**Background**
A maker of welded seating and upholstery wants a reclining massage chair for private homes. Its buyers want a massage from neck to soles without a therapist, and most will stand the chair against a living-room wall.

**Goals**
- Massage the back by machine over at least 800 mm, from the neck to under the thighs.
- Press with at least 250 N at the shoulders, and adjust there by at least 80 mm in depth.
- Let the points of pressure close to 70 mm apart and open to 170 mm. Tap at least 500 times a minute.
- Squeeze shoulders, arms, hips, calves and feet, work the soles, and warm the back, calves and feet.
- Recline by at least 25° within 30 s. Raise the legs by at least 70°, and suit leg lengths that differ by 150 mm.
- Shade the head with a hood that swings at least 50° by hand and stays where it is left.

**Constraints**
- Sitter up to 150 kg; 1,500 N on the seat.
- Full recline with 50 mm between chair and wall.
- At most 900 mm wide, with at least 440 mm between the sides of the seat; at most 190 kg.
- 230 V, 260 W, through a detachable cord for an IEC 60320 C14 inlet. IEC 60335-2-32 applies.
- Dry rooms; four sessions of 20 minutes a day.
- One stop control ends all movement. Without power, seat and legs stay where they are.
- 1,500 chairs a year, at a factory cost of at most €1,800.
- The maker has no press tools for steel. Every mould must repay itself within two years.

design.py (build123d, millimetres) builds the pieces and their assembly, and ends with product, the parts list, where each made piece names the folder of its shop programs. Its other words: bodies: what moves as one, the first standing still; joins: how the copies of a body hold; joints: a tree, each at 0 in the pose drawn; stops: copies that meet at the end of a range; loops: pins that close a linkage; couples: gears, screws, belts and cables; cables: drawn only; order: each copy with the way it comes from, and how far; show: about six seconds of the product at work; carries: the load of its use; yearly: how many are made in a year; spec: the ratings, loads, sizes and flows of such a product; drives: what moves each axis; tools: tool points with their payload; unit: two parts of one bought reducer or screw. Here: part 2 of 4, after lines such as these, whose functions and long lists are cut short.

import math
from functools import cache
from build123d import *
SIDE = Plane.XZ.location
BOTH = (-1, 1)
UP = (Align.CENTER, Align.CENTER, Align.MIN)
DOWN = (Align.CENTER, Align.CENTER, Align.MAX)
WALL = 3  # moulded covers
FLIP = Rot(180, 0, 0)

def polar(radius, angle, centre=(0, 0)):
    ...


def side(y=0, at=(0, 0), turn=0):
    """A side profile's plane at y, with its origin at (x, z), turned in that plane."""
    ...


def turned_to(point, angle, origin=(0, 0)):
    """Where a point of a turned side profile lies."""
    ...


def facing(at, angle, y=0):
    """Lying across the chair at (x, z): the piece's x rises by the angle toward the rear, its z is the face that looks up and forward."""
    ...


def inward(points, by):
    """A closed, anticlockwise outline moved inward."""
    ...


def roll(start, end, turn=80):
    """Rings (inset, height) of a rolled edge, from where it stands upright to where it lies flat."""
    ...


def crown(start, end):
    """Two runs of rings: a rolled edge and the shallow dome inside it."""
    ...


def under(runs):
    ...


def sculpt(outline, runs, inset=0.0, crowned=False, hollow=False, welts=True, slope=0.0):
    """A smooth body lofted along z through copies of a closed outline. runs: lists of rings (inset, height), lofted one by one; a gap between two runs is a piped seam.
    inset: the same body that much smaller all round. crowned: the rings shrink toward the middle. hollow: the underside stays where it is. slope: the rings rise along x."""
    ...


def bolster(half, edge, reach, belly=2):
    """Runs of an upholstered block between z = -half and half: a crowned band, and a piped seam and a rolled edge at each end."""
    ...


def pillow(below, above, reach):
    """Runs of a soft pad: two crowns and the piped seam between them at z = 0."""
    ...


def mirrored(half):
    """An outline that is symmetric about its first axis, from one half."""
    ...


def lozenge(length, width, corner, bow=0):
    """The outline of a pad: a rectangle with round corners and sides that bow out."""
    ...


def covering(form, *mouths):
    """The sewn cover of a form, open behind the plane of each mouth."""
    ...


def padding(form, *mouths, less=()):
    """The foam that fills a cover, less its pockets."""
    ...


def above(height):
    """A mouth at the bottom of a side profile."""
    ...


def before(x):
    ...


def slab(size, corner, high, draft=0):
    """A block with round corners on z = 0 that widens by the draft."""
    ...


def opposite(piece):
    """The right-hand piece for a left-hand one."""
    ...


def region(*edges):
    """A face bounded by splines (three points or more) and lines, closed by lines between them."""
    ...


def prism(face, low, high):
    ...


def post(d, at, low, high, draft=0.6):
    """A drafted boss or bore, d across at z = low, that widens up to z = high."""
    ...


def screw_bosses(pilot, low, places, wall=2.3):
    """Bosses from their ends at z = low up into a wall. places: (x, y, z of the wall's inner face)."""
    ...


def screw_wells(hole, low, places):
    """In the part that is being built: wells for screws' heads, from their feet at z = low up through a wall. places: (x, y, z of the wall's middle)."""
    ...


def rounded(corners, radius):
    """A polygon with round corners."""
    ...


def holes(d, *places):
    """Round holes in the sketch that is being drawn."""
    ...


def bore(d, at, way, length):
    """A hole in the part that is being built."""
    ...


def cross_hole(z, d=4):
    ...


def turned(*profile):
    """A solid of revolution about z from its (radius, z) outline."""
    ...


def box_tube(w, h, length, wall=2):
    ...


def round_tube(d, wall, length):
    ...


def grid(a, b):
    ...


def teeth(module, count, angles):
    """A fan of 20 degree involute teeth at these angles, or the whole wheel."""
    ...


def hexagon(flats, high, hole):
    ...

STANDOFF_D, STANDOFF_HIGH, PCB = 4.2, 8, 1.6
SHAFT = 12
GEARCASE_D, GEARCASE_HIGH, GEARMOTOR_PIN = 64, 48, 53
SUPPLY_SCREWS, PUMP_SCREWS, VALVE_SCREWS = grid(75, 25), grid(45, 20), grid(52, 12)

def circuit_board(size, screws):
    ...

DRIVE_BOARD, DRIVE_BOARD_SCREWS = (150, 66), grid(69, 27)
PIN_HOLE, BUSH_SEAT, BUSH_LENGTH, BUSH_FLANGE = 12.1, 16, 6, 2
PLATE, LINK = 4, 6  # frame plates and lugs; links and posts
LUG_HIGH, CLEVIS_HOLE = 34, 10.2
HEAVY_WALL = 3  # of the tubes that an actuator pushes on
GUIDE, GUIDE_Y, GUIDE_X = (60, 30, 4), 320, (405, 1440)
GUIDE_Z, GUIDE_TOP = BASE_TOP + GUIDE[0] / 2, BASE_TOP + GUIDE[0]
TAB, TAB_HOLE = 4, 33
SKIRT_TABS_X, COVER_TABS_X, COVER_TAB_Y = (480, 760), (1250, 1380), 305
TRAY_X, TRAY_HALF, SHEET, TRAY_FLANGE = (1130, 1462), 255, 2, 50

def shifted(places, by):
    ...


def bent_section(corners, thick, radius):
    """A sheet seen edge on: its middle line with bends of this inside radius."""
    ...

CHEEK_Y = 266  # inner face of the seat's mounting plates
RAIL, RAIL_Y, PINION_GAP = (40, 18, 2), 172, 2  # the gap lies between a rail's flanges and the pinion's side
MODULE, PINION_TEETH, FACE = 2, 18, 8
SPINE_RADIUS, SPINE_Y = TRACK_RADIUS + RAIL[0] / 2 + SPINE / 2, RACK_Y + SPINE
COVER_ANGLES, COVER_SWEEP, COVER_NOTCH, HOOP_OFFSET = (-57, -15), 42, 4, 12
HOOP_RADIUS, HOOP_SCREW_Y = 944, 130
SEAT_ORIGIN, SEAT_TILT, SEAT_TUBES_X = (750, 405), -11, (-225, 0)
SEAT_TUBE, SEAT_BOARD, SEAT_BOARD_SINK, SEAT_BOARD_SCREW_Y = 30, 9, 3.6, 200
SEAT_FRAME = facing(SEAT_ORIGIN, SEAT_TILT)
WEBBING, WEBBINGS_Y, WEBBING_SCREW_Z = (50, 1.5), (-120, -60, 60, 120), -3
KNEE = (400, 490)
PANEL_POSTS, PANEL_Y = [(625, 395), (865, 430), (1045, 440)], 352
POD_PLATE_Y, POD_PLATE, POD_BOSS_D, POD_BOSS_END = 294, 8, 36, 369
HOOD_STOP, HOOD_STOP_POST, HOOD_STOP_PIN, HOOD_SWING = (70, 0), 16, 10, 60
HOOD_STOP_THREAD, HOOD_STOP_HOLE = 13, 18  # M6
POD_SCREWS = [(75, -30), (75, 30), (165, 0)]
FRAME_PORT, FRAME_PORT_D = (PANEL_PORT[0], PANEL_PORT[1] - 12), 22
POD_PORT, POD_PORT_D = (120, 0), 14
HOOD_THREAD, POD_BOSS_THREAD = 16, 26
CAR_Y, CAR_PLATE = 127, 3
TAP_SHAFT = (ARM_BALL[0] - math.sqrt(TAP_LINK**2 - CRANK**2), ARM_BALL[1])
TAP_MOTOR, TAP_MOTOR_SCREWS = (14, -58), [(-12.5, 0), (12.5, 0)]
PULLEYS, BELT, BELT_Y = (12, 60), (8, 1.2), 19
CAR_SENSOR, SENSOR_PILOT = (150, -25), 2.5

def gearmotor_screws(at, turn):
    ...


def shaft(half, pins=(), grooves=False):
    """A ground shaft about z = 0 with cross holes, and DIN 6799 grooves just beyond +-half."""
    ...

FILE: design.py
def make_belt():
    span = math.dist(TAP_MOTOR, TAP_SHAFT)
    touch = 90 + math.degrees(math.asin((PULLEYS[1] - PULLEYS[0]) / 2 / span))
    with BuildPart() as part:
        with BuildSketch():
            for more, mode in ((BELT[1], Mode.ADD), (0, Mode.SUBTRACT)):
                small, large = (d / 2 + more for d in PULLEYS)
                with BuildLine():
                    a = ThreePointArc(polar(small, touch), (-small, 0), polar(small, -touch))
                    b = ThreePointArc(polar(large, touch, (span, 0)), (span + large, 0), polar(large, -touch, (span, 0)))
                    Line(a @ 0, b @ 0)
                    Line(a @ 1, b @ 1)
                make_face(mode=mode)
        extrude(amount=BELT[0] / 2, both=True)
    return part.part


# ================================================================ leg unit
LIFT, EXTENSION = 80, 180
KNEE_TUBE = (402, 420)
LEG_Y = CHEEK_Y - BUSH_FLANGE - LINK
CALF_BACK, LEG_TOP = KNEE_TUBE[0] - SEAT_TUBE / 2, KNEE_TUBE[1] - SEAT_TUBE / 2
LEG_EYES = [turned_to((0, -SEAT_TUBE / 2 - LUG_HIGH), SEAT_TILT, SEAT_ORIGIN), (KNEE_TUBE[0] + SEAT_TUBE / 2 + LUG_HIGH, KNEE_TUBE[1])]
LEG_ROD = (math.dist(*LEG_EYES), 112)
LEG_GUIDE_X, LEG_GUIDE_Y, LEG_GUIDE_D, SLEEVE, SLEEVE_LENGTH = 406, 165, 20, 30, 160
LEG_STOP = 2 * BUSH_FLANGE + SLEEVE_LENGTH + EXTENSION + 2
FOOT_BACK = LEG_GUIDE_X + SLEEVE / 2
SCREW_AT, NUT_Z, NUT_SCREWS, LEAD = (454, 80), 362, [(0, -16), (0, 16)], 3
CALF_PORTS, CALF_PORT_D = [(s * 110, 330) for s in BOTH], 22
LEG_BOARD_Z, LEG_VALVES_Z, LEG_SENSOR = 352, 272, (-118, 300)
SOLE, SOLE_MODULE, SOLE_TEETH = (245, 66), 1.5, 30
SOLE_SHAFTS = [(SOLE[0] + s * SOLE_MODULE * SOLE_TEETH, SOLE[1]) for s in BOTH]
SOLE_FLOOR, SOLE_DECK, SOLE_Y, SOLE_MOTOR_Y, FOOT_Y_MID = 22, 82, 205, 35, 118
SOLE_GEAR_Y, SOLE_GEAR_PIN, SOLE_ROLLER, SOLE_ROLLER_PIN = 25, 13, (31, 70), -6
SOLE_HALF = SOLE_Y + CAR_PLATE + BUSH_FLANGE + 0.5


@cache
def make_knee_plate():
    with BuildPart() as part:
        with BuildSketch():
            add(rounded([(381, 396), (424, 396), (419, 508), (381, 508)], 17))
            holes(BUSH_SEAT, KNEE)
        extrude(amount=LINK)
    return part.part


def make_knee_tube():
    return box_tube(SEAT_TUBE, SEAT_TUBE, 2 * LEG_Y, HEAVY_WALL)


def make_calf_plate():
    """Drawn as (y, z)."""
    with BuildPart() as part:
        with BuildSketch():
            add(rounded([(-246, 240), (246, 240), (246, 465), (-246, 465)], 12))
            holes(STANDOFF_D, *shifted(DRIVE_BOARD_SCREWS, (0, LEG_BOARD_Z)))
            holes(SENSOR_PILOT, LEG_SENSOR)
            holes(4.5, *shifted(VALVE_SCREWS, (0, LEG_VALVES_Z)))
            holes(CALF_PORT_D, *CALF_PORTS)
        extrude(amount=SHEET)
    return part.part


@cache
def make_leg_guide():
    with BuildPart() as part:
        add(round_tube(LEG_GUIDE_D, 2, LEG_STOP + 8))
        cross_hole(LEG_STOP)
    return part.part


@cache
def make_sleeve():
    return round_tube(SLEEVE, 2, SLEEVE_LENGTH)


@cache
def make_sleeve_bush():
    return turned((10.1, -BUSH_FLANGE), (14.5, -BUSH_FLANGE), (14.5, 0), (13.03, 0), (13.03, BUSH_LENGTH - 0.5), (12.5, BUSH_LENGTH), (10.1, BUSH_LENGTH))


def make_motor_bracket():
    front = KNEE_TUBE[0] + SEAT_TUBE / 2 - SCREW_AT[0]
    with BuildPart() as part:
        with BuildSketch():
            add(rounded([(front, -42), (34, -32), (34, 32), (front, 42)], 3))
            holes(14, (0, 0))
            holes(5.5, *gearmotor_screws((0, 0), 90))
        extrude(amount=PLATE)
    return part.part


def make_nut_bracket():
    front = FOOT_BACK + CAR_PLATE - SCREW_AT[0]
    with BuildPart() as part:
        with BuildSketch():
            add(rounded([(front, -42), (20, -24), (20, 24), (front, 42)], 3))
            holes(20.3, (0, 0))
            holes(4, *NUT_SCREWS)
        extrude(amount=PLATE)
    return part.part


LEG_MOTOR_Z = LEG_TOP + 8 + PLATE


def make_lead_screw():
    with BuildPart() as part:
        add(turned((0, GEARMOTOR_PIN + 5), (SHAFT / 2 - 0.01, GEARMOTOR_PIN + 5), (SHAFT / 2 - 0.01, NUT_Z - EXTENSION - 18 - LEG_MOTOR_Z), (0, NUT_Z - EXTENSION - 18 - LEG_MOTOR_Z)))
        cross_hole(GEARMOTOR_PIN)
    return part.part


def make_lead_nut():
    with BuildPart() as part:
        add(turned((6.05, -6), (21, -6), (21, 0), (10, 0), (10, 22), (6.05, 22)))
        for x, y in NUT_SCREWS:
            bore(4.5, (x, y, 0), (0, 0, -1), 6)
    return part.part


FOOT_FOLD, FOOT_FLANGE, FOOT_PLATE_Z, FOOT_CORNER = SOLE_Y + CAR_PLATE, 28, (40, 395), 12


def foot_plate_flat(half):
    """Drawn as (y, z)."""
    low, high = FOOT_PLATE_Z
    with BuildSketch(mode=Mode.PRIVATE) as sketch:
        add(rounded([(-half, low), (half, low), (half, high), (30, high), (15, 335), (-125, 335), (-140, high), (-half, high)], FOOT_CORNER))
        add(rounded([(-125, 110), (125, 110), (125, 225), (-125, 225)], 25), mode=Mode.SUBTRACT)
    return sketch.sketch


def make_foot_plate():
    """Its sides are folded forward, and carry the soles' load past the window up to the sleeves."""
    y, z = FOOT_FOLD + 1.5 * CAR_PLATE, CAR_PLATE / 2
    with BuildPart() as part:
        extrude(Plane.XZ * bent_section([(-y, -FOOT_FLANGE), (-y, z), (y, z), (y, -FOOT_FLANGE)], CAR_PLATE, CAR_PLATE), FOOT_PLATE_Z[1], (0, 1, 0))
        extrude(foot_plate_flat(FOOT_FOLD + FOOT_FLANGE), FOOT_FLANGE, both=True, mode=Mode.INTERSECT)
        fillet(part.edges().filter_by(Axis.X).group_by(Axis.Z)[0], FOOT_CORNER)
    return part.part


@cache
def make_sole_plate():
    with BuildPart() as part:
        with BuildSketch():
            add(rounded([(105, SOLE_FLOOR), (392, SOLE_FLOOR), (FOOT_BACK, 44), (FOOT_BACK, SOLE_DECK), (105, SOLE_DECK)], 2))
            add(rounded([(175, 70), (315, 70), (300, 97), (190, 97)], 6))
            holes(BUSH_SEAT, *SOLE_SHAFTS)
            holes(14, SOLE)
            holes(5.5, *gearmotor_screws(SOLE, 90))
        extrude(amount=CAR_PLATE)
    return part.part


SOLE_WINDOW = (166, 324)


def make_sole_floor():
    with BuildPart() as part:
        with BuildSketch():
            add(rounded([(100, -214), (392, -214), (392, 214), (100, 214)], 8))
        extrude(amount=SHEET)
    return part.part


def make_sole_deck():
    with BuildPart() as part:
        with BuildSketch():
            add(rounded([(100, -224), (382, -224), (382, 224), (100, 224)], 8))
            with Locations((sum(SOLE_WINDOW) / 2, 0)):
                RectangleRounded(SOLE_WINDOW[1] - SOLE_WINDOW[0], 2 * SOLE_Y + 16, 4, mode=Mode.SUBTRACT)
        extrude(amount=SHEET)
    return part.part


SOLE_PINS = [FOOT_Y_MID - SOLE_ROLLER[1] / 2 + SOLE_ROLLER_PIN, -SOLE_GEAR_Y - SOLE_GEAR_PIN, SOLE_ROLLER[1] / 2 - FOOT_Y_MID - SOLE_ROLLER_PIN]
SOLE_DRIVE_HALF = 43
SOLE_DRIVE_PINS = [SOLE_MOTOR_Y - GEARMOTOR_PIN, -SOLE_GEAR_Y - SOLE_GEAR_PIN]


@cache
def make_sole_shaft():
    return shaft(SOLE_HALF, SOLE_PINS, True)


def make_sole_drive_shaft():
    return shaft(SOLE_DRIVE_HALF, SOLE_DRIVE_PINS)


def sole_gear_moulding():
    root = SOLE_MODULE * (SOLE_TEETH / 2 - 1.25)
    with BuildPart(mode=Mode.PRIVATE) as part:
        extrude(teeth(SOLE_MODULE, SOLE_TEETH, [360 * k / SOLE_TEETH for k in range(SOLE_TEETH)]), FACE, (0, 0, 1))
        add(turned((0, 2.8), (root - 2.2, 2.8), (root - 2, FACE), (0, FACE)), mode=Mode.SUBTRACT)
        add(turned((0, 0), (9, 0), (8.8, SOLE_GEAR_PIN + 5), (0, SOLE_GEAR_PIN + 5)))
        add(turned((0, 0), (6.08, 0), (6.26, SOLE_GEAR_PIN + 5), (0, SOLE_GEAR_PIN + 5)), mode=Mode.SUBTRACT)
    return part.part


@cache
def make_sole_gear():
    with BuildPart() as part:
        add(sole_gear_moulding())
        cross_hole(SOLE_GEAR_PIN)
    return part.part


def sole_roller_form(inset=0.0):
    lobes = [polar(SOLE_ROLLER[0] - 7 * (k % 2), 30 * k) for k in range(12)]
    return sculpt(lobes, [[(2.4, 0), (0, SOLE_ROLLER[1])]], inset, crowned=True)


def sole_roller_moulding():
    """A six-lobed drum, open toward z, on a hub that runs through its closed end and stops inside."""
    with BuildPart(mode=Mode.PRIVATE) as part:
        add(sole_roller_form())
        add(sole_roller_form(2.6), mode=Mode.SUBTRACT)
        split(bisect_by=Plane.XY.offset(SOLE_ROLLER[1] - 3), keep=Keep.BOTTOM)
        add(turned((0, -12), (8.8, -12), (9, 0), (9, 2.6), (8.7, 30), (0, 30)))
        add(turned((0, -12), (6.28, -12), (6.08, 0), (6.5, 30), (0, 30)), mode=Mode.SUBTRACT)
    return part.part


@cache
def make_sole_roller():
    with BuildPart() as part:
        add(sole_roller_moulding())
        cross_hole(SOLE_ROLLER_PIN)
    return part.part


# ================================================================ air cells and heaters
LARGE_PACK, SLIM_PACK, PACK_THICK = (140, 84), (110, 40), 10
HEATER = (190, 58)


@cache
def make_air_pack(size):
    """Pleated cells of coated nylon, empty."""
    with BuildPart() as part:
        add(slab(size, 12, PACK_THICK))
        fillet(part.edges().group_by(Axis.Z)[-1], 4)
    return part.part


@cache
def make_heater():
    return slab(HEATER, 6, 2)


def pocket(size, frame, deep=40):
    return slab((size[0] + 2, size[1] + 2), 5, deep, 2).moved(frame)


# ================================================================ side panels
ARM_INNER, SIDE_PEAK = 288, 405
SIDE_CROWN_AT, SIDE_CROWN_RADIUS = (800, 330), 7000
ARM_OUTLINE = [(268, 38), (236, 48), (220, 88), (223, 165), (241, 260), (270, 375), (310, 483), (368, 582), (434, 648), (518, 702), (614, 738), (720, 765), (850, 792), (935, 806), (972, 807), (998, 790),
               (1040, 742), (1110, 693), (1200, 668), (1290, 671), (1345, 680), (1378, 674), (1404, 650), (1406, 618), (1365, 545), (1300, 450), (1200, 325), (1040, 185), (800, 95), (560, 62), (400, 50), (320, 41)]
ARM_RINGS = [roll((1, ARM_INNER + 10), (10, ARM_INNER))[::-1], [(1, 304), (0, 335), (1, 366)], *crown((1, 372), (170, SIDE_PEAK))]
SWEEP = [(270, -10), (312, 62), (356, 148), (404, 241), (459, 334), (517, 419), (583, 490), (659, 544), (728, 582), (821, 622), (962, 668), (1030, 688), (1062, 700), (1080, 718), (1092, 750)]  # joint between armrest and shell
ARM_UNDERCUT = [(330, 0), (1420, 0), (1420, 470), (1230, 500), (640, 470), (570, 440), (520, 200), (368, 152)]  # room for the seat frame
ARM_SLOT = [(478, 603), (457, 620), (462, 648), (500, 672), (570, 700), (690, 736), (830, 765), (935, 779), (975, 790), (1010, 822), (1100, 770), (1135, 690), (1112, 622), (1060, 603), (900, 603), (700, 603), (550, 603)]
ARM_SLOT_BACK, ARM_MOUTH = 344, above(48)
SHELL_OUTLINE = [(260, 380), (480, 640), (800, 760), (1000, 765), (1056, 738), (1115, 695), (1200, 671), (1290, 674), (1345, 684), (1382, 678), (1412, 652), (1416, 618), (1378, 545), (1316, 450), (1245, 350),
                 (1180, 280), (1110, 218), (1040, 170), (930, 120), (790, 84), (610, 62), (455, 52), (330, 44), (240, 36), (200, 120)]
SHELL_RINGS = [[(0, PANEL_Y), (3, 364), (9, 377), (18, 389), (30, 400), (43, 409)]]
SHELL_WALL, SEAM_GAP = 3.5, 0.6
LENS_EDGE = [(690, 612), (740, 574), (804, 535), (897, 497), (979, 481), (1086, 482), (1190, 514), (1284, 570), (1352, 625), (1400, 682)]
STRIP_WIDTH, STRIP_THICK = 16, 3
SHELL_SCREWS, LENS_SCREWS = [(420, 120), (740, 150), (1020, 240), (1250, 470), (960, 440), (700, 510), (530, 340)], [(840, 575), (1060, 530), (1040, 645), (1260, 610)]
CONTROL_Y = 335
KEYPAD, KEYPAD_AT = (262, 72), facing((846, 780), 10.5, -CONTROL_Y)
DIAL_PANEL, DIAL_AT = (200, 62), facing((670, 745), 14.5, CONTROL_Y)


@cache
def side_crown(inset=0.0):
    """All that lies under the crowned outer face of a side panel."""
    radius, span = SIDE_CROWN_RADIUS - inset, 900
    centre = SIDE_PEAK - SIDE_CROWN_RADIUS
    with BuildPart(mode=Mode.PRIVATE) as part:
        with BuildSketch(Plane.XZ):
            with BuildLine():
                arc = RadiusArc((0, centre + radius), (span, centre + math.sqrt(radius**2 - span**2)), radius)
                Polyline(arc @ 1, (span, 200), (0, 200), arc @ 0)
            make_face()
        revolve(axis=Axis.Z)
    return part.part.moved(Pos(*SIDE_CROWN_AT) * Rot(0, 0, 130))


def crown_height(at):
    return SIDE_PEAK - math.dist(at, SIDE_CROWN_AT) ** 2 / (2 * SIDE_CROWN_RADIUS)


def behind_sweep(by=0.0):
    """The shell's side of the joint with the armrest, grown forward by so much."""
    line = [Vector(*p) for p in SWEEP]
    moved = [b + Vector(-(c - a).Y, (c - a).X).normalized() * by for a, b, c in zip(line[:1] + line, line, line[1:] + line[-1:])]
    return region([(p.X, p.Y) for p in moved], [(1500, 725), (1500, -10)])


def lens_region(by=0.0):
    return region([(x, z - by) for x, z in LENS_EDGE], [(1500, 682), (1500, 800), (690, 800)])


@cache
def shell_form(inset=0.0):
    with BuildPart(mode=Mode.PRIVATE) as part:
        add(sculpt(SHELL_OUTLINE, SHELL_RINGS, inset, hollow=True))
        add(side_crown(inset), mode=Mode.INTERSECT)
    return part.part


def shell_stock(lens=False):
    """The shell or the lens with its inner face and edges, before its outer face is cut."""
    with BuildPart(mode=Mode.PRIVATE) as part:
        add(prism(behind_sweep(-SEAM_GAP), PANEL_Y + SEAM_GAP, 450))
        add(prism(lens_region(0 if lens else SEAM_GAP), 300, 460), mode=Mode.INTERSECT if lens else Mode.SUBTRACT)
        add(shell_form(SHELL_WALL), mode=Mode.SUBTRACT)
    return part.part


def shell_bosses(places):
    return screw_bosses(4, PANEL_Y + PLATE, [(*at, crown_height(at) - SHELL_WALL) for at in places], 3)


@cache
def make_side_shell_left():
    with BuildPart() as part:
        add(shell_stock())
        add(shell_form(), mode=Mode.INTERSECT)
        add(shell_bosses(SHELL_SCREWS))
    return part.part


def make_side_shell_right():
    return opposite(make_side_shell_left())


@cache
def make_lens_left():
    with BuildPart() as part:
        add(shell_stock(lens=True))
        add(shell_form(), mode=Mode.INTERSECT)
        add(shell_bosses(LENS_SCREWS))
    return part.part


def make_lens_right():
    return opposite(make_lens_left())


def strip_stock():
    with BuildPart(mode=Mode.PRIVATE) as part:
        add(prism(behind_sweep(-SEAM_GAP), PANEL_Y + 14, 450))
        add([prism(behind_sweep(-STRIP_WIDTH), 300, 450), prism(lens_region(SEAM_GAP), 300, 450)], mode=Mode.SUBTRACT)
        split(bisect_by=before(800))
        add(shell_form(), mode=Mode.SUBTRACT)
    return part.part


@cache
def make_strip_left():
    with BuildPart() as part:
        add(strip_stock())
        add(shell_form(-STRIP_THICK), mode=Mode.INTERSECT)
    return part.part


def make_strip_right():
    return opposite(make_strip_left())


@cache
def make_side_frame_left():
    """Carries the armrest on one face and the shells on the other."""
    with BuildPart() as part:
        with BuildSketch(Plane.XY.offset(PANEL_Y)):
            add(rounded([(335, 66), (610, 76), (790, 99), (1030, 183), (1232, 358), (1402, 622), (1378, 662), (1200, 654), (1095, 684), (960, 658), (738, 576), (595, 486), (468, 330), (378, 170)], 12))
            add(rounded([(640, 220), (900, 220), (900, 340), (700, 340)], 30), mode=Mode.SUBTRACT)
            holes(9, *PANEL_POSTS)
            holes(5.5, *SHELL_SCREWS, *LENS_SCREWS)
            holes(FRAME_PORT_D, FRAME_PORT)
        extrude(amount=PLATE)
        for at in SHELL_SCREWS + LENS_SCREWS:
            add(Solid.make_cone(5, 0, 5, Plane((*at, PANEL_Y))), mode=Mode.SUBTRACT)
    return part.part


def make_side_frame_right():
    return opposite(make_side_frame_left())


def control_pocket(s, inset):
    """The keypad's seat on the left armrest, the dial panel's on the right; both drawn for a left-hand piece."""
    size, frame = (KEYPAD, KEYPAD_AT) if s < 0 else (DIAL_PANEL, Pos(0, -2 * CONTROL_Y) * DIAL_AT)
    end = size[0] / 2 + 2
    with BuildPart(mode=Mode.PRIVATE) as seat:
        with BuildSketch(Plane.XZ):
            add(rounded([(-end, 0), (end, 0), (end + 40, 40), (-end - 40, 40)], 5))
            offset(amount=inset)
        extrude(amount=80, both=True)
    return seat.part.moved(SIDE.inverse() * frame)


def armrest_hollows(inset):
    """Room for the seat frame, the slot for the arm, and room for the shell."""
    with BuildPart(mode=Mode.PRIVATE) as room:
        with BuildSketch(Plane.XY.offset(250)):
            add(rounded(ARM_UNDERCUT, 12))
            offset(amount=inset + 0.5)
        extrude(amount=PANEL_Y + 5 - 250)
    cove = [behind_sweep(inset - by).wire().moved(Pos(0, 0, high)) for by, high in ((1 + inset * 0.6, PANEL_Y - inset), (0, PANEL_Y + 1 - inset * 0.4), (0, 450))]
    return room.part, sculpt(ARM_SLOT, [[(-2, 270), (1, ARM_SLOT_BACK - 10)], roll((1, ARM_SLOT_BACK - 10), (10, ARM_SLOT_BACK))], -inset), Solid.make_loft(cove, ruled=True)


@cache
def armrest_block(inset, welts):
    with BuildPart(mode=Mode.PRIVATE) as part:
        add(sculpt(ARM_OUTLINE, ARM_RINGS, inset, crowned=True, welts=welts))
        for hollow in armrest_hollows(inset):
            add(hollow, mode=Mode.SUBTRACT)
    return part.part


def armrest_form(s):
    return lambda inset, welts=True: armrest_block(inset, welts) - control_pocket(s, inset)


def make_armrest_cover_left():
    return covering(armrest_form(-1), ARM_MOUTH)


def make_armrest_foam_left():
    return padding(armrest_form(-1), ARM_MOUTH)


def make_armrest_cover_right():
    return opposite(covering(armrest_form(1), ARM_MOUTH))


def make_armrest_foam_right():
    return opposite(padding(armrest_form(1), ARM_MOUTH))


ARM_PAD, ARM_PAD_MOUTH, SLIM_PACK_AT = (250, 76), above(-35), Pos(0, 0, -4)
ARM_PADS = [((605, 616), 0, 0), ((866, 617), 0, 0), ((600, 675), 17, 13), ((849, 738), 10, 13)]  # middle, rise toward the rear, droop toward the sitter


def arm_pad_form(inset, welts=True):
    return sculpt(lozenge(*ARM_PAD, 26, 2), pillow(13, 13, 28), inset, crowned=True, welts=welts)


@cache
def make_arm_pad_cover():
    return covering(arm_pad_form, ARM_PAD_MOUTH)


@cache
def make_arm_pad_foam():
    return padding(arm_pad_form, ARM_PAD_MOUTH, less=[pocket(SLIM_PACK, SLIM_PACK_AT)])


# ================================================================ keypad and dial
KEYPAD_HIGH, KEYPAD_WALL, KEYPAD_BOARD_Z = 16, 2.5, 5.5
KEYPAD_FACE_Z, KEY_WEB = KEYPAD_HIGH - KEYPAD_WALL, 1
KEYS = [(22 * i + 14, 16 * j) for i in range(5) for j in (-1, 0, 1)]
KEY, DISPLAY, DISPLAY_X = (16, 10), (98, 52), -66
KEYPAD_BOARD, KEYPAD_BOARD_X, KEYPAD_BOARD_SCREWS = (130, 56), 56, grid(60, 23)
KEYPAD_OPENING = (KEYPAD[0] - 2 * KEYPAD_WALL, KEYPAD[1] - 2 * KEYPAD_WALL)


def make_keypad_tray():
    with BuildPart() as part:
        add(slab(KEYPAD, 10, KEYPAD_HIGH, 1))
        chamfer(part.edges().group_by(Axis.Z)[-1], 1.2)
        add(slab([v - 3 for v in KEYPAD_OPENING], 6, KEYPAD_HIGH, 1).moved(Pos(0, 0, KEYPAD_WALL)), mode=Mode.SUBTRACT)
        add(slab(KEYPAD_OPENING, 7.5, KEYPAD_WALL).moved(Pos(0, 0, KEYPAD_FACE_Z)), mode=Mode.SUBTRACT)
        for at in shifted(KEYPAD_BOARD_SCREWS, (KEYPAD_BOARD_X, 0)):
            add(post(6, at, KEYPAD_BOARD_Z, 1))
            bore(2.3, (*at, 0.5), (0, 0, 1), KEYPAD_BOARD_Z)
        bore(12, (DISPLAY_X + 30, 0, 0), (0, 0, 1), KEYPAD_WALL)
    return part.part


def make_keypad_face():
    with BuildPart() as part:
        with BuildSketch():
            RectangleRounded(*[v - 0.2 for v in KEYPAD_OPENING], 7.4)
            with Locations(*KEYS):
                RectangleRounded(KEY[0] + 0.6, KEY[1] + 0.6, 3.3, mode=Mode.SUBTRACT)
            with Locations((DISPLAY_X, 0)):
                RectangleRounded(DISPLAY[0] - 8, DISPLAY[1] - 8, 2, mode=Mode.SUBTRACT)
        extrude(amount=KEYPAD_WALL)
    return part.part


def make_key_mat():
    with BuildPart() as part:
        with BuildSketch():
            with Locations((KEYS[7][0] - 2, 0)):
                RectangleRounded(112, 48, 4)
        extrude(amount=-KEY_WEB)
        with BuildSketch():
            with Locations(*KEYS):
                RectangleRounded(*KEY, 3)
        extrude(amount=KEYPAD_WALL + 1, taper=3)
    return part.part


def make_display():
    with BuildPart() as part:
        Box(*DISPLAY, 4, align=DOWN)
        Box(DISPLAY[0] - 12, DISPLAY[1] - 12, 1.5, align=UP)
    return part.part


def make_keypad_board():
    return circuit_board(KEYPAD_BOARD, KEYPAD_BOARD_SCREWS)


DIAL_HIGH, DIAL_X, BUTTONS = 16, -48, [(42, 0, 25), (78, 0, 12), (-88, 0, 12)]  # x, y, hole


def dial_panel_form(inset=0.0):
    with BuildPart(mode=Mode.PRIVATE) as part:
        add(slab([v - 2 * inset for v in DIAL_PANEL], 28 - inset, DIAL_HIGH - inset, -2))
        fillet(part.edges().group_by(Axis.Z)[-1], 3.5 - inset)
    return part.part


def make_dial_panel():
    with BuildPart() as part:
        add(dial_panel_form())
        add(dial_panel_form(KEYPAD_WALL), mode=Mode.SUBTRACT)
        for x, y, d in [*BUTTONS, (DIAL_X, 0, 7)]:
            bore(d + 0.2, (x, y, 0), (0, 0, 1), DIAL_HIGH)
    return part.part


@cache
def make_button(d):
    """Snap-in panel push button; the panel's face lies on z = 0."""
    r = d / 2
    return turned((0, -10), (r, -10), (r, -6), (r + 0.5, -KEYPAD_WALL), (r, -KEYPAD_WALL), (r, 0), (r + 2, 0), (r + 1, 3), (r - 1, 3), (r - 1, 2), (r - 1.5, 2), (r - 2, 4.5), (0, 5))


def make_encoder():
    return turned((0, -9), (7, -9), (7, -KEYPAD_WALL), (3.5, -KEYPAD_WALL), (3.5, 4), (3.05, 4), (3.05, -4), (4.05, -4), (4.05, -6.1), (0, -6.1))


def make_encoder_nut():
    return hexagon(10, 2, 7)


def make_encoder_shaft():
    return turned((0, -6.05), (4, -6.05), (4, -4.05), (3, -4.05), (3, 17.5), (2.5, 18), (0, 18))


KNOB_BORES = [(5.95, 21), (16, 6)]  # diameter, top


def make_knob():
    with BuildPart() as part:
        add(turned((0, 0.5), (28, 0.5), (28, 8), (26, 10), (19, 11), (18, 12), (18, 36.5), (16.5, 38), (0, 38)))
        for d, top in KNOB_BORES:
            bore(d, (0, 0, 0), (0, 0, 1), top)
    return part.part


# ================================================================ shoulder pods
POD_RADIUS, POD_INNER, POD_FACE = 214, POD_PLATE_Y + POD_PLATE + WALL, 366
POD_PROFILE = [(POD_RADIUS - 2, 336), (175, 355), (120, POD_FACE)]
SPEAKER_BAY = [(-146, 146), (-116, 173), (-62, 199), (0, 208), (46, 202), (68, 178), (68, 136), (45, 112), (-10, 108), (-80, 114), (-120, 127), (-142, 134)]
BAY_FACE, SPEAKER_AT, SPEAKER_D = 276, (-14, 158), 57
GRILLE = [(-116, 147), (-86, 174), (-20, 194), (34, 191), (54, 168), (52, 138), (20, 123), (-50, 124), (-98, 134)]


def pod_form(inset=0.0):
    (r0, y0), (r1, y1), (r2, y2) = POD_PROFILE
    with BuildPart(mode=Mode.PRIVATE) as part:
        with BuildSketch(Plane.XZ) as section:
            with BuildLine():
                face = ThreePointArc((r0 - inset, y0 - 0.6 * inset), (r1 - 0.3 * inset, y1 - inset), (r2, y2 - inset))
                Polyline(face @ 1, (0, POD_FACE - inset), (0, POD_INNER), (POD_RADIUS - inset, POD_INNER), face @ 0)
            make_face()
            fillet(section.vertices().sort_by(Axis.X)[-2], 7 - inset)
        revolve(axis=Axis.Z)
    return part.part


@cache
def make_pod_shell():
    with BuildPart() as part:
        add(pod_form())
        add(pod_form(WALL), mode=Mode.SUBTRACT)
        for at in POD_SCREWS:
            add(post(9, at, POD_INNER, POD_FACE - WALL / 2 - 8.5 * (at[0] > POD_PROFILE[2][0])))
            add(post(5, at, POD_INNER + 16, POD_FACE + 1), mode=Mode.SUBTRACT)
            bore(3.4, (*at, POD_INNER), (0, 0, 1), 16)
        bore(HOOD_STOP_PIN + 1, (*HOOD_STOP, POD_FACE), (0, 0, -1), WALL)
        bore(POD_BOSS_D + 0.6, (0, 0, POD_INNER), (0, 0, 1), 70)
    return part.part


@cache
def make_hood_stop():
    """Welded into the pod plate; the head of a screw in its tip runs in the cheek's slot."""
    r, tip, step, end = HOOD_STOP_POST / 2, HOOD_STOP_PIN / 2, POD_FACE - WALL - 1 - POD_PLATE_Y, POD_BOSS_END - POD_PLATE_Y
    return turned((0, 0), (r - 1, 0), (r, 1), (r, step), (tip, step), (tip, end), (3, end), (3, end - HOOD_STOP_THREAD), (2.5, end - HOOD_STOP_THREAD), (2.5, end - HOOD_STOP_HOLE + 1.5), (0, end - HOOD_STOP_HOLE))


def bay_form(inset=0.0):
    return sculpt([(x, -y) for x, y in SPEAKER_BAY], [roll((0, -POD_INNER - inset / WALL), (7, -BAY_FACE), 70)], inset, hollow=True).moved(FLIP)


@cache
def make_pod_liner_left():
    with BuildPart() as part:
        with BuildSketch(Plane.XY.offset(POD_INNER)):
            Circle(POD_RADIUS)
            holes(POD_BOSS_D + 0.6, (0, 0))
            holes(4.5, *POD_SCREWS)
            holes(POD_PORT_D + 4, POD_PORT)
            holes(HOOD_STOP_POST + 1, HOOD_STOP)
        extrude(amount=-WALL)
        add(bay_form(-0.01))
        add(bay_form(WALL), mode=Mode.SUBTRACT)
        split(bisect_by=Plane.XY.offset(POD_INNER), keep=Keep.BOTTOM)
        bore(SPEAKER_D - 7, (*SPEAKER_AT, BAY_FACE - 1), (0, 0, 1), 10)
    return part.part


def make_pod_liner_right():
    return opposite(make_pod_liner_left())


@cache
def make_grille_left():
    with BuildPart() as part:
        with BuildSketch(Plane.XY.offset(BAY_FACE)):
            with BuildLine():
                Spline(GRILLE, periodic=True)
            make_face()
            holes(4, SPEAKER_AT, *[polar(8 * ring, 60 * k / ring, SPEAKER_AT) for ring in (1, 2, 3) for k in range(6 * ring)])
        extrude(amount=2, dir=(0, 0, -1))
    return part.part


def make_grille_right():
    return opposite(make_grille_left())


@cache
def make_speaker():
    return turned((24, 0), (SPEAKER_D / 2, 0), (SPEAKER_D / 2, 3), (16, 12), (16, 22), (0, 22), (0, 5), (7, 8))


SHOULDER_PAD = [(1048, 1032), (1118, 1030), (1192, 1010), (1216, 972), (1200, 880), (1146, 797), (1102, 746), (1079, 744), (1048, 785), (1022, 860), (1016, 945), (1026, 1008)]
SHOULDER_HALF, SHOULDER_MOUTH, SHOULDER_PACK_AT = 27, before(1212), Pos(1108, 918, 10) * Rot(0, 0, 80)


def shoulder_form(inset, welts=True):
    """The foam is plain; it fills the cover up to the folds of its pleats."""
    pleat = [(0, 3), (4, 7.5), (0, 12)]
    face = crown((4.5 * (not welts), 18), (80, SHOULDER_HALF))
    pleats = [[(d, -h) for d, h in pleat[::-1]], pleat] * welts
    return sculpt(SHOULDER_PAD, [*under([[(d, -h) for d, h in run] for run in face]), *pleats, *face], inset, crowned=True, welts=welts)


@cache
def make_shoulder_pad_cover():
    return covering(shoulder_form, SHOULDER_MOUTH)


@cache
def make_shoulder_pad_foam():
    return padding(shoulder_form, SHOULDER_MOUTH, less=[pocket(LARGE_PACK, SHOULDER_PACK_AT)])


# ================================================================ hood
HOOD_RADIUS, HOOD_ARCS = 498, [(780, 10), (350, 24), (250, 46.5)]  # radius and sweep of each arc, from the crown outward
HOOD_FRONT, HOOD_REAR, HOOD_LIP, HOOD_SEAM = 60, -35.5, 236, 0.44  # the seam lies that far along the last arc
HOOD_MIDDLE = (HOOD_FRONT + HOOD_REAR) / 2
CHEEK_FOOT, CHEEK_FACE = 378, 394
CHEEK_OUTLINE = [*(polar(133, t) for t in (112, 135, 160, 185, 210, 235, 260, 280)), (75, -130), (122, -141), (158, -158), (180, -170), (198, -165), *(polar(262, t) for t in (-30, -15, 0, 20, 40, 53, 61)), (108, 234), (92, 226), (70, 196), (38, 163), (-5, 139)]
CHEEK_SCREW_RADIUS, CHEEK_PORT = 247, polar(110, 56)
CHEEK_SCREWS = [polar(CHEEK_SCREW_RADIUS, a) for a in (-22, 14, 50)]
CHEEK_SEAT = CHEEK_FOOT - 0.3  # on the crown's sloping flank
FRICTION, SQUEEZED = 2, 1.8  # rubber washers
WELL_FLOOR, WELL_RADIUS = POD_BOSS_END + SQUEEZED, 82
RIM_OUTLINE = mirrored([(500, 0), (492, 110), (464, 216), (419, 291), (361, 342), (306, 368), (264, 376), (241, 377), (229, 371), (226, 358), (229, 345), (241, 339), (262, 335), (295, 325), (335, 303), (380, 260), (417, 198), (442, 105), (449, 0)])
RIM_DEPTH, RIM_SCREWS = 32, [(r, s * y) for r, y in ((441, 208), (328, 333)) for s in BOTH]
CAP_RADIUS, CAP_FACE, CAP_WALL, CAP_TURN = 122, 406, 2.5, 5
ARC_RADIUS, ARC_WIDTH, ARC_GAP = 100, 4, 94
CAP_PEGS, CAP_GROMMET = [polar(111, a) for a in (0, 120, 240)], 7  # pegs that push into rubber grommets


def on_arch(k, along, inset=0.0):
    """A point (radius, y) on arc k of the hood's arch."""
    start = sum(sweep for _, sweep in HOOD_ARCS[:k])
    radius, sweep = HOOD_ARCS[k]
    return polar(radius - inset, start + along * sweep, polar(-radius, start, on_arch(k - 1, 1) if k else (HOOD_RADIUS, 0)))


def hood_section(inset=0.0):
    """All that lies inside the hood's skin, as (radius, y)."""
    lip = (HOOD_LIP - inset, CHEEK_FOOT - inset)
    with BuildSketch(mode=Mode.PRIVATE) as sketch:
        with BuildLine():
            flank = [ThreePointArc([on_arch(k, t, inset) for t in (0, 0.5, 1)]) for k in (1, 2)]
            mirror([*flank, Line(flank[-1] @ 1, lip)], about=Plane.XZ)
            ThreePointArc([on_arch(0, t, inset) for t in (-1, 0, 1)])
            Line(lip, (lip[0], -lip[1]))
        make_face()
    return sketch.sketch


def hood_moulding():
    with BuildPart(mode=Mode.PRIVATE) as part:
        with BuildSketch(Plane.XZ.rotated((0, 0, HOOD_REAR - HOOD_MIDDLE))):
            add(hood_section())
            add(hood_section(WALL), mode=Mode.SUBTRACT)
            groove = [on_arch(2, HOOD_SEAM + along, deep) for along, deep in ((-0.015, -0.6), (0, 0.6), (0.015, -0.6))]
            for s in BOTH:
                Polygon(*[(r, s * y) for r, y in groove[::-s]], align=None, mode=Mode.SUBTRACT)
        revolve(axis=Axis.Z, revolution_arc=HOOD_FRONT - HOOD_REAR)
    return part.part


def make_hood_crown():
    with BuildPart() as part:
        add(hood_moulding())
        for at in CHEEK_SCREWS:
            bore(4, (*turned_to(at, -HOOD_MIDDLE), -CHEEK_FACE), (0, 0, 1), 2 * CHEEK_FACE)
    return part.part


def rim_form(inset=0.0):
    return sculpt(RIM_OUTLINE, [[(0, WALL), (0.6, 20)], roll((0.6, 20), (8, RIM_DEPTH))], inset, hollow=True)


@cache
def make_hood_rim():
    with BuildPart() as part:
        add(rim_form())
        add(rim_form(WALL), mode=Mode.SUBTRACT)
        add(screw_bosses(2.8, WALL, [(*at, RIM_DEPTH - WALL) for at in RIM_SCREWS]))
    return part.part


@cache
def make_rim_plate():
    """Closes the rim from behind."""
    with BuildPart() as part:
        add(sculpt(RIM_OUTLINE, [[(0.2, 0), (0, WALL)]]))
        for at in RIM_SCREWS:
            bore(4, (*at, 0), (0, 0, 1), WALL)
    return part.part


def make_therapy_light():
    return slab((14, 180), 3, -6)


def cheek_form(inset=0.0):
    with BuildPart(mode=Mode.PRIVATE) as part:
        add(sculpt(CHEEK_OUTLINE, [roll((0, CHEEK_FOOT), (7, CHEEK_FACE), 70)], inset, hollow=True))
        add(post(2 * (WELL_RADIUS + inset), (0, 0), WELL_FLOOR + WALL - inset, CHEEK_FACE + 1, 5), mode=Mode.SUBTRACT)
    return part.part

@cache
def make_cheek_left():
    with BuildPart() as part:
        add(cheek_form())
        add(post(2 * (WELL_RADIUS + WALL), (0, 0), WELL_FLOOR, CHEEK_FACE - 1, 5))
        add(cheek_form(WALL), mode=Mode.SUBTRACT)
        add(post(2 * WELL_RADIUS, (0, 0), WELL_FLOOR + WALL, CHEEK_FACE + 1, 5), mode=Mode.SUBTRACT)
        add(screw_bosses(2.8, CHEEK_SEAT + 0.05, [(*at, CHEEK_FACE - WALL) for at in CHEEK_SCREWS]))
        with BuildSketch(Plane.XY.offset(WELL_FLOOR)):
            SlotArc(Edge.make_circle(HOOD_STOP[0], start_angle=-HOOD_SWING, end_angle=0), HOOD_STOP_PIN + 0.4)
            Circle(11.15)
            with Locations(CHEEK_PORT):
                Circle(4)
            with Locations(*[turned_to(p, CAP_TURN) for p in CAP_PEGS]):
                Circle(CAP_GROMMET / 2)
        extrude(amount=CHEEK_FACE - WELL_FLOOR, dir=(0, 0, 1), mode=Mode.SUBTRACT)
    return part.part


def make_cheek_right():
    return opposite(make_cheek_left())


@cache
def make_friction_washer():
    return round_tube(POD_BOSS_D, 6.9, FRICTION)


AXLE_SHANK, AXLE_BORE, AXLE_GRIP, AXLE_HEAD, AXLE_SPANNER = 20, 10, WALL + 2 * SQUEEZED, 6, [(0, -14), (0, 14)]


@cache
def make_hood_axle():
    """Hollow, for the hood's wires; its shoulder seats on the pod boss at z = 0."""
    r, top = HOOD_THREAD / 2, AXLE_GRIP + AXLE_HEAD
    with BuildPart() as part:
        add(turned((AXLE_BORE / 2, -AXLE_SHANK), (r - 1.3, -AXLE_SHANK), (r, 1.3 - AXLE_SHANK), (r, -4), (r - 1.4, -4), (r - 1.4, 0), (11, 0), (11, AXLE_GRIP), (19, AXLE_GRIP), (19, top), (AXLE_BORE / 2, top)))
        for x, y in AXLE_SPANNER:
            bore(4, (x, y, AXLE_GRIP), (0, 0, 1), AXLE_HEAD)
    return part.part


def arc_band(width, low, high, more=0):
    """The light arc's plan, open toward x."""
    with BuildPart(mode=Mode.PRIVATE) as part:
        with BuildSketch(Plane.XZ.rotated((0, 0, ARC_GAP / 2 - more))):
            with Locations((ARC_RADIUS, (low + high) / 2)):
                Rectangle(width, high - low)
        revolve(axis=Axis.Z, revolution_arc=360 - ARC_GAP + 2 * more)
    return part.part


def cap_form(inset=0.0):
    with BuildPart(mode=Mode.PRIVATE) as part:
        add(post(2 * (CAP_RADIUS - inset), (0, 0), CHEEK_FACE, CAP_FACE - inset, -4))
        fillet(part.edges().sort_by(Axis.Z)[-1], 7 - inset)
    return part.part


@cache
def make_hub_cap():
    with BuildPart() as part:
        add(cap_form())
        add(cap_form(CAP_WALL), mode=Mode.SUBTRACT)
        add(arc_band(ARC_WIDTH + 0.3, CHEEK_FACE, CAP_FACE, 0.1), mode=Mode.SUBTRACT)
        for at in CAP_PEGS:
            add(post(3.9, at, CHEEK_FACE - WALL - 1.5, CAP_FACE - 1))
    return part.part


@cache
def make_light_arc():
    with BuildPart() as part:
        add(arc_band(10, CAP_FACE - CAP_WALL - 2, CAP_FACE - CAP_WALL, 1))
        add(arc_band(ARC_WIDTH, CAP_FACE - CAP_WALL, CAP_FACE))
    return part.part


@cache
def make_led_ring():
    return arc_band(8, CHEEK_FACE, CHEEK_FACE + 2)


# ================================================================ backrest
BACK_FRONT = [(958, 520), (1010, 612), (1064, 692), (1134, 766), (1215, 842), (1278, 950), (1322, 1075), (1360, 1172), (1403, 1226), (1448, 1244), (1484, 1230)]
WING = [(950, 486), *BACK_FRONT, (1502, 1185), (1500, 1060), (1466, 880), (1394, 708), (1290, 566), (1215, 496), (1170, 474), (1060, 470), (975, 470)]
WING_HALF, WING_MOUTH, WING_PACK_AT = 54, above(480), Pos(1140, 660, 40) * Rot(0, 0, 52)
BACK_PAD = [(944, 492), (966, 516), (1018, 607), (1071, 686), (1141, 759), (1222, 836), (1286, 946), (1326, 1074), (1353, 1174), (1403, 1233), (1452, 1253), (1488, 1239), (1503, 1206), (1492, 1186), (1430, 1184), (1388, 1154),
            (1358, 1066), (1317, 933), (1247, 814), (1164, 735), (1096, 664), (1046, 589), (994, 499), (968, 474), (948, 474)]
BACK_MOUTH = before(1495)


def wing_form(inset, welts=True):
    return sculpt(WING, bolster(WING_HALF, 14, 20), inset, welts=welts)


@cache
def make_back_wing_cover():
    return covering(wing_form, WING_MOUTH)


@cache
def make_back_wing_foam():
    return padding(wing_form, WING_MOUTH, less=[pocket(LARGE_PACK, WING_PACK_AT)])


def back_pad_form(inset, welts=True):
    return sculpt(BACK_PAD, bolster(RAIL_Y, 5, 7, 3), inset, welts=welts)


def make_back_pad_cover():
    return covering(back_pad_form, BACK_MOUTH)


def make_back_pad_foam():
    return padding(back_pad_form, BACK_MOUTH)


FLAP = mirrored([(530, 0), (530, 100), (528, 185), (513, 212), (482, 226), (390, 242), (275, 241), (158, 224), (80, 195), (28, 140), (5, 70), (0, 0)])
FLAP_THICK = 26
FLAP_AT, FLAP_MOUTH, FLAP_HEATERS = facing((1096, 770), 58.5), before(520), [Pos(240, s * 34, 16) for s in BOTH]


def flap_form(inset, welts=True):
    return sculpt(FLAP, pillow(10, FLAP_THICK, 170), inset, crowned=True, welts=welts)


def make_flap_cover():
    return covering(flap_form, FLAP_MOUTH)


def make_flap_foam():
    return padding(flap_form, FLAP_MOUTH, less=[pocket(HEATER, at) for at in FLAP_HEATERS])


PILLOW_AT, PILLOW_MOUTH = FLAP_AT * Pos(296, 0, FLAP_THICK + 6), Plane.XY.offset(-6)


def pillow_form(inset, welts=True):
    return sculpt(lozenge(305, 300, 34, 8), [roll((0, 0), (22, -12))[::-1], [(0, 0), (0.3, 18)], *crown((0.3, 24), (125, 48))], inset, crowned=True, welts=welts)


def make_pillow_cover():
    return covering(pillow_form, PILLOW_MOUTH)


def make_pillow_foam():
    return padding(pillow_form, PILLOW_MOUTH)


STRAP = [(1284, 1192), (1322, 1222), (1385, 1251), (1450, 1269), (1476, 1267), (1481, 1259), (1474, 1253), (1450, 1254), (1390, 1238), (1330, 1210), (1294, 1181), (1285, 1182)]
STRAP_MOUTH = before(1474)


def strap_form(inset, welts=True):
    return sculpt(STRAP, bolster(142, 1.5, 3, 1.5), inset, welts=welts)


def make_strap_cover():
    return covering(strap_form, STRAP_MOUTH)


def make_strap_foam():
    return padding(strap_form, STRAP_MOUTH)


COVER_INNER, COVER_RADIUS, COVER_HALF, COVER_CORNER = SPINE_RADIUS - 13, HOOP_RADIUS + 0.15 + WALL, 238, 42
COVER_SCREWS = [(a * HOOP_OFFSET, s * HOOP_SCREW_Y) for a in BOTH for s in BOTH]  # angle, y
COWL_ANGLE, COWL_HIGH, SCENT_AT, SCENT_D = COVER_ANGLES[1] + COVER_SWEEP / 2 - 0.02, 18, (906, 0), 32


def cover_section(inset=0.0):
    """All that lies inside a back cover, as (radius, y)."""
    with BuildSketch(mode=Mode.PRIVATE) as sketch:
        back, half = COVER_RADIUS - inset, COVER_HALF - inset
        Polygon((COVER_INNER - inset, -half), (back, 8 - half), (back, half - 8), (COVER_INNER - inset, half), align=None)
        fillet(sketch.vertices().group_by(Axis.X)[-1], COVER_CORNER - inset)
    return sketch.sketch


def cover_notch():
    """Passes an outrigger or a pod arm."""
    with BuildPart(mode=Mode.PRIVATE) as part:
        with BuildSketch(Plane.XY.rotated((0, 0, COVER_NOTCH))):
            Polygon((COVER_INNER - 9, -29), (SPINE_RADIUS + 18, -23), (SPINE_RADIUS + 18, 23), (COVER_INNER - 9, 29), align=None)
        extrude(amount=COVER_HALF + 1, both=True)
    return part.part


@cache
def make_back_cover():
    """About the track's centre."""
    with BuildPart() as part:
        with BuildSketch(Plane.XZ.rotated((0, 0, 0.02 - COVER_SWEEP / 2))):
            add(cover_section())
            add(cover_section(WALL), mode=Mode.SUBTRACT)
        revolve(axis=Axis.Z, revolution_arc=COVER_SWEEP - 0.04)
        add(cover_notch(), mode=Mode.SUBTRACT)
        for a, y in COVER_SCREWS:
            x, z = polar(COVER_RADIUS - WALL / 2, a)
            bore(5.4, (x - 9, z, y), (1, 0, 0), 18)
        with Locations(*[(COVER_RADIUS, u, v) for u in (-60, -44, -28) for v in (-90, 0, 90)]):
            Box(30, 5, 70, mode=Mode.SUBTRACT)
    return part.part


def cowl_form(inset=0.0):
    with BuildPart(mode=Mode.PRIVATE) as part:
        with BuildSketch():
            add(cover_section(inset))
            split(bisect_by=Plane.YZ.offset(COVER_INNER + inset))
        extrude(amount=COWL_HIGH - inset, taper=20)
    return part.part


def make_head_cowl():
    """Closes the top of the track and holds the scent cup."""
    with BuildPart() as part:
        add(cowl_form())
        add(cowl_form(WALL), mode=Mode.SUBTRACT)
        bore(SCENT_D, (*SCENT_AT, 0), (0, 0, 1), COWL_HIGH)
    return part.part


def make_scent_cup():
    """Lifts out for filling."""
    r = SCENT_D / 2 - 0.2
    return turned((0, -28), (r - 1, -28), (r, 0), (r + 4, 0), (r + 4, 2), (r - 1.9, 2), (r - 2.9, -26), (0, -26))


# ================================================================ seat
SEAT_DECK, APRON_TOP = SEAT_TUBE / 2 + SEAT_BOARD, 66
APRON = [(-330, 12), (-350, 26), (-357, 52), (-358, 74), (-349, 82), (-336, 78), (-300, 72), (-160, 72), (-10, 72), (18, 66), (26, 48), (22, 26), (0, 12), (-160, 12)]
APRON_AT, APRON_MOUTH = side(0, SEAT_ORIGIN, SEAT_TILT), above(SEAT_DECK)
CUSHION_AT, CUSHION_MOUTH, CUSHION_PACKS = SEAT_FRAME * Pos(-93, 0, APRON_TOP + 28), Plane.XY.offset(-28), [Pos(-50, s * 80, 26) for s in BOTH]
HIP_PAD = [(528, 575), (536, 608), (570, 620), (660, 622), (760, 618), (856, 600), (908, 572), (930, 535), (930, 492), (903, 470), (750, 492), (570, 528), (535, 545)]
HIP_HALF, HIP_MOUTH, HIP_PACK_AT = 11, before(929), Pos(740, 554, -4) * Rot(0, 0, -7)


def apron_form(inset, welts=True):
    with BuildPart(mode=Mode.PRIVATE) as part:
        add(sculpt(APRON, bolster(254, 6, 9, 3), inset, welts=welts))
        with BuildSketch(), Locations((-334 - inset, APRON_TOP - inset)):
            RectangleRounded(400, 30, 5 + inset, align=Align.MIN)
        extrude(amount=300, both=True, mode=Mode.SUBTRACT)
    return part.part


def make_apron_cover():
    return covering(apron_form, APRON_MOUTH)


def make_apron_foam():
    return padding(apron_form, APRON_MOUTH)


@cache
def make_webbing():
    """Slung from the rear seat tube to the back pad, it carries the cushion's rear above the rollers."""
    x, z = SEAT_TUBE / 2 + WEBBING[1] / 2, APRON_TOP - WEBBING[1] / 2
    with BuildPart() as part:
        extrude(bent_section([(x, -12), (x, 6), (70, z), (150, z), (184, 105.9), (212, 100.5)], WEBBING[1], 4), WEBBING[0] / 2, both=True)
        bore(3.4, (SEAT_TUBE / 2, WEBBING_SCREW_Z, 0), (1, 0, 0), WEBBING[1])
    return part.part


def cushion_form(inset, welts=True):
    return sculpt(lozenge(486, 482, 45, 10), [roll((0.6, -12), (24, -31))[::-1], [(0.6, -12), (0, 24)], *crown((0, 30), (200, 60))], inset, crowned=True, welts=welts)


def make_seat_cushion_cover():
    return covering(cushion_form, CUSHION_MOUTH)


def make_seat_cushion_foam():
    return padding(cushion_form, CUSHION_MOUTH, less=[pocket(LARGE_PACK, at) for at in CUSHION_PACKS])


def hip_form(inset, welts=True):
    return sculpt(HIP_PAD, pillow(HIP_HALF, HIP_HALF, 40), inset, crowned=True, welts=welts)


@cache
def make_hip_pad_cover():
    return covering(hip_form, HIP_MOUTH)


@cache
def make_hip_pad_foam():
    return padding(hip_form, HIP_MOUTH, less=[pocket(LARGE_PACK, HIP_PACK_AT)])


# ================================================================ calf block and foot box
CALF_FACE, CALF_WALL_HALF, CALF_WALL_Y, CALF_PAD_HALF, CALF_DEPTH = CALF_BACK - SHEET, 26, 222, 13, 52
CALF_WALL = [(390, 238), (310, 234), (220, 250), (178, 274), (162, 325), (172, 390), (200, 458), (238, 496), (295, 502), (375, 486), (404, 462), (408, 350), (406, 258)]
CALF_PAD = [(326, 238), (280, 234), (208, 252), (170, 282), (160, 335), (178, 405), (213, 478), (255, 510), (300, 508), (330, 496), (342, 460), (342, 350), (341, 264)]
CALF_WALL_MOUTH, CALF_PAD_MOUTH, CALF_PACK_AT = before(CALF_FACE), before(CALF_FACE - CALF_DEPTH), Pos(256, 368, -4) * Rot(0, 0, 84)
CALF_CHANNEL = (CALF_WALL_Y - 2 * CALF_WALL_HALF, 366)  # width, height of its middle
CALF_HEATER_AT = Pos(0, 0, CALF_DEPTH - 6)


def calf_wall_form(inset, welts=True):
    return sculpt(CALF_WALL, bolster(CALF_WALL_HALF, 11, 9, 1), inset, welts=welts)


@cache
def make_calf_wall_cover():
    return covering(calf_wall_form, CALF_WALL_MOUTH)


@cache
def make_calf_wall_foam():
    return padding(calf_wall_form, CALF_WALL_MOUTH)


def calf_pad_form(inset, welts=True):
    return sculpt(CALF_PAD, pillow(CALF_PAD_HALF, CALF_PAD_HALF, 56), inset, crowned=True, welts=welts)


@cache
def make_calf_pad_cover():
    return covering(calf_pad_form, CALF_PAD_MOUTH)


@cache
def make_calf_pad_foam():
    return padding(calf_pad_form, CALF_PAD_MOUTH, less=[pocket(LARGE_PACK, CALF_PACK_AT)])


def calf_back_form(inset, welts=True):
    return sculpt(lozenge(260, CALF_CHANNEL[0] - 3, 16, 1), [[(0, -5), (1, CALF_DEPTH - 14)], roll((1, CALF_DEPTH - 14), (14, CALF_DEPTH))], inset, crowned=True)


@cache
def make_calf_back_cover():
    return covering(calf_back_form, Plane.XY)


def calf_back_recess():
    """Room for the screws and leads on the calf plate."""
    return pocket((96, 136), Pos(-68, 0, 8) * FLIP)


@cache
def make_calf_back_foam():
    return padding(calf_back_form, Plane.XY, less=[pocket(HEATER, CALF_HEATER_AT), calf_back_recess()])


FOOT_BOX = [(84, -8), (46, 14), (30, 62), (42, 128), (82, 190), (145, 216), (250, 219), (350, 218), (402, 212), (424, 180), (424, 100), (422, 16), (390, -14), (220, -14)]
FOOT_HALF, FOOT_MOUTHS, DECK_TOP = 256, (above(12), before(CALF_FACE)), SOLE_DECK + SHEET
FOOT_WELL, WELL_FLOOR_Z = mirrored([(92, 0), (102, 42), (140, 70), (200, 68), (265, 56), (330, 52), (356, 34), (362, 0)]), 100
FOOT_PAD_AT, FOOT_PAD_MOUTH = (222, 45.4, 160), above(-48)
SOLE_HEATERS, HEEL_BALL_X = [Pos(133, s * FOOT_Y_MID, DECK_TOP) * Rot(0, 0, 90) for s in BOTH], 344


def foot_well(s, inset):
    return sculpt(FOOT_WELL, [[(4, WELL_FLOOR_Z), (0, 240)]], -inset).moved(SIDE.inverse() * Pos(0, s * FOOT_Y_MID))


def foot_block(inset=0.0, welts=True):
    return sculpt(FOOT_BOX, bolster(FOOT_HALF, 12, 14, 10), inset, welts=welts)


def foot_form(inset, welts=True):
    with BuildPart(mode=Mode.PRIVATE) as part:
        add(foot_block(inset, welts))
        for s in BOTH:
            add(foot_well(s, inset), mode=Mode.SUBTRACT)
    return part.part


def make_foot_box_cover():
    return covering(foot_form, *FOOT_MOUTHS)


def sole_rooms():
    """Room in the foam for the sole unit, its rollers and its motor."""
    rooms = [((320, 450), 258, DECK_TOP), ((276, 432), 236, WELL_FLOOR_Z + 2), ((58, 80), 221, 180)]
    return [slab(size, 4, high, 1).moved(SIDE.inverse() * Pos(x, 0, high) * FLIP) for size, x, high in rooms]


def make_foot_box_foam():
    return padding(foot_form, *FOOT_MOUTHS, less=sole_rooms())


PIPING = 7


def make_piping(s):
    """Runs round the edge of a foot well."""
    block, points = foot_block().moved(SIDE), []
    for p in inward([Vector(*p) for p in FOOT_WELL], 2):
        at, way = max(block.find_intersection_points(Axis((p.X, p.Y + s * FOOT_Y_MID, 0), (0, 0, 1))), key=lambda hit: hit[0].Z)
        points.append(at + way * math.copysign(PIPING / 2 - 0.2, way.Z))
    with BuildPart() as part:
        path = Edge.make_spline(points[7:] + points[:7], periodic=True).trim(0.001, 0.999)
        with BuildSketch(Plane(path @ 0, z_dir=path % 0)):
            Circle(PIPING / 2)
        sweep(path=path)
    return part.part


def foot_pad_form(inset, welts=True):
    return sculpt(lozenge(170, 102, 40, 3), pillow(13, 13, 36), inset, crowned=True, welts=welts)


@cache
def make_foot_pad_cover():
    return covering(foot_pad_form, FOOT_PAD_MOUTH)


@cache
def make_foot_pad_foam():
    return padding(foot_pad_form, FOOT_PAD_MOUTH, less=[pocket(SLIM_PACK, SLIM_PACK_AT)])


@cache
def make_heel_ball():
    with BuildPart() as part:
        with BuildSketch(Plane.XZ):
            with BuildLine():
                arc = RadiusArc((0, 14), (15, 0), 15.2)
                Polyline(arc @ 1, (0, 0), arc @ 0)
            make_face()
        revolve(axis=Axis.Z)
    return part.part


# ================================================================ base covers
BASE_FOOT, BASE_SLOPE, BASE_RIDGE = 9, -0.225, 434  # the cover's top lies at BASE_RIDGE + BASE_SLOPE x
BASE_PLAN = mirrored([(200, 0), (220, 290), (262, 333), (310, 339), (380, 340), (500, 340), (750, 340), (1000, 340), (1200, 340), (1355, 340), (1450, 339), (1489, 332), (1508, 308), (1514, 255), (1516, 150), (1517, 0)])
BASE_RINGS = [[(0, -20), (5, BASE_RIDGE - 20)], [(5, BASE_RIDGE - 20), (7, BASE_RIDGE - 9)], roll((7, BASE_RIDGE - 9), (17, BASE_RIDGE), 70)]
ACCENT_FRONT = [(792, 0), (820, 39), (1078, 116), (1073, 158), (1108, 168)]
ACCENT_REAR = [(816, 0), (845, 27), (1092, 96), (1122, 120), (1128, 168)]
SKIRT_SCREWS = [(x, GUIDE_TOP + TAB_HOLE) for x in SKIRT_TABS_X]
REAR_SCREWS = [(x, s * (COVER_TAB_Y - TAB_HOLE)) for x in COVER_TABS_X for s in BOTH]
SKIRT_WELLS = (4.6, GUIDE_Y, [(*at, 335.5) for at in SKIRT_SCREWS])
REAR_WELLS = (4.6, GUIDE_TOP + TAB, [(x, y, BASE_RIDGE + BASE_SLOPE * x - WALL * 0.6) for x, y in REAR_SCREWS])
ACCENT_THICK, ACCENT_JOINT = 2.5, [(x - SEAM_GAP, z + SEAM_GAP) for x, z in ACCENT_REAR]


@cache
def base_form(inset=0.0):
    with BuildPart(mode=Mode.PRIVATE) as part:
        add(sculpt(BASE_PLAN, BASE_RINGS, inset, hollow=True, slope=BASE_SLOPE))
        split(bisect_by=Plane.XY.offset(BASE_FOOT))
    return part.part


def base_side(inset):
    """The base's shape as a side profile."""
    return base_form(inset).moved(SIDE.inverse())


def polygon(corners):
    return region(*([p] for p in corners))


def skirt_stock():
    with BuildPart(mode=Mode.PRIVATE) as part:
        add(prism(polygon([(412, 0), *ACCENT_JOINT, (1073, 168), (900, 150), (380, 145), (364, 36)]), 300, 350))
        add(base_side(WALL), mode=Mode.SUBTRACT)
    return part.part


@cache
def make_skirt_left():
    with BuildPart() as part:
        add(skirt_stock())
        add(base_side(0), mode=Mode.INTERSECT)
        screw_wells(*SKIRT_WELLS)
    return part.part


def make_skirt_right():
    return opposite(make_skirt_left())


def accent_stock():
    with BuildPart(mode=Mode.PRIVATE) as part:
        add(prism(polygon(ACCENT_FRONT + ACCENT_JOINT[::-1]), 300, 350))
        add(base_side(0), mode=Mode.SUBTRACT)
    return part.part
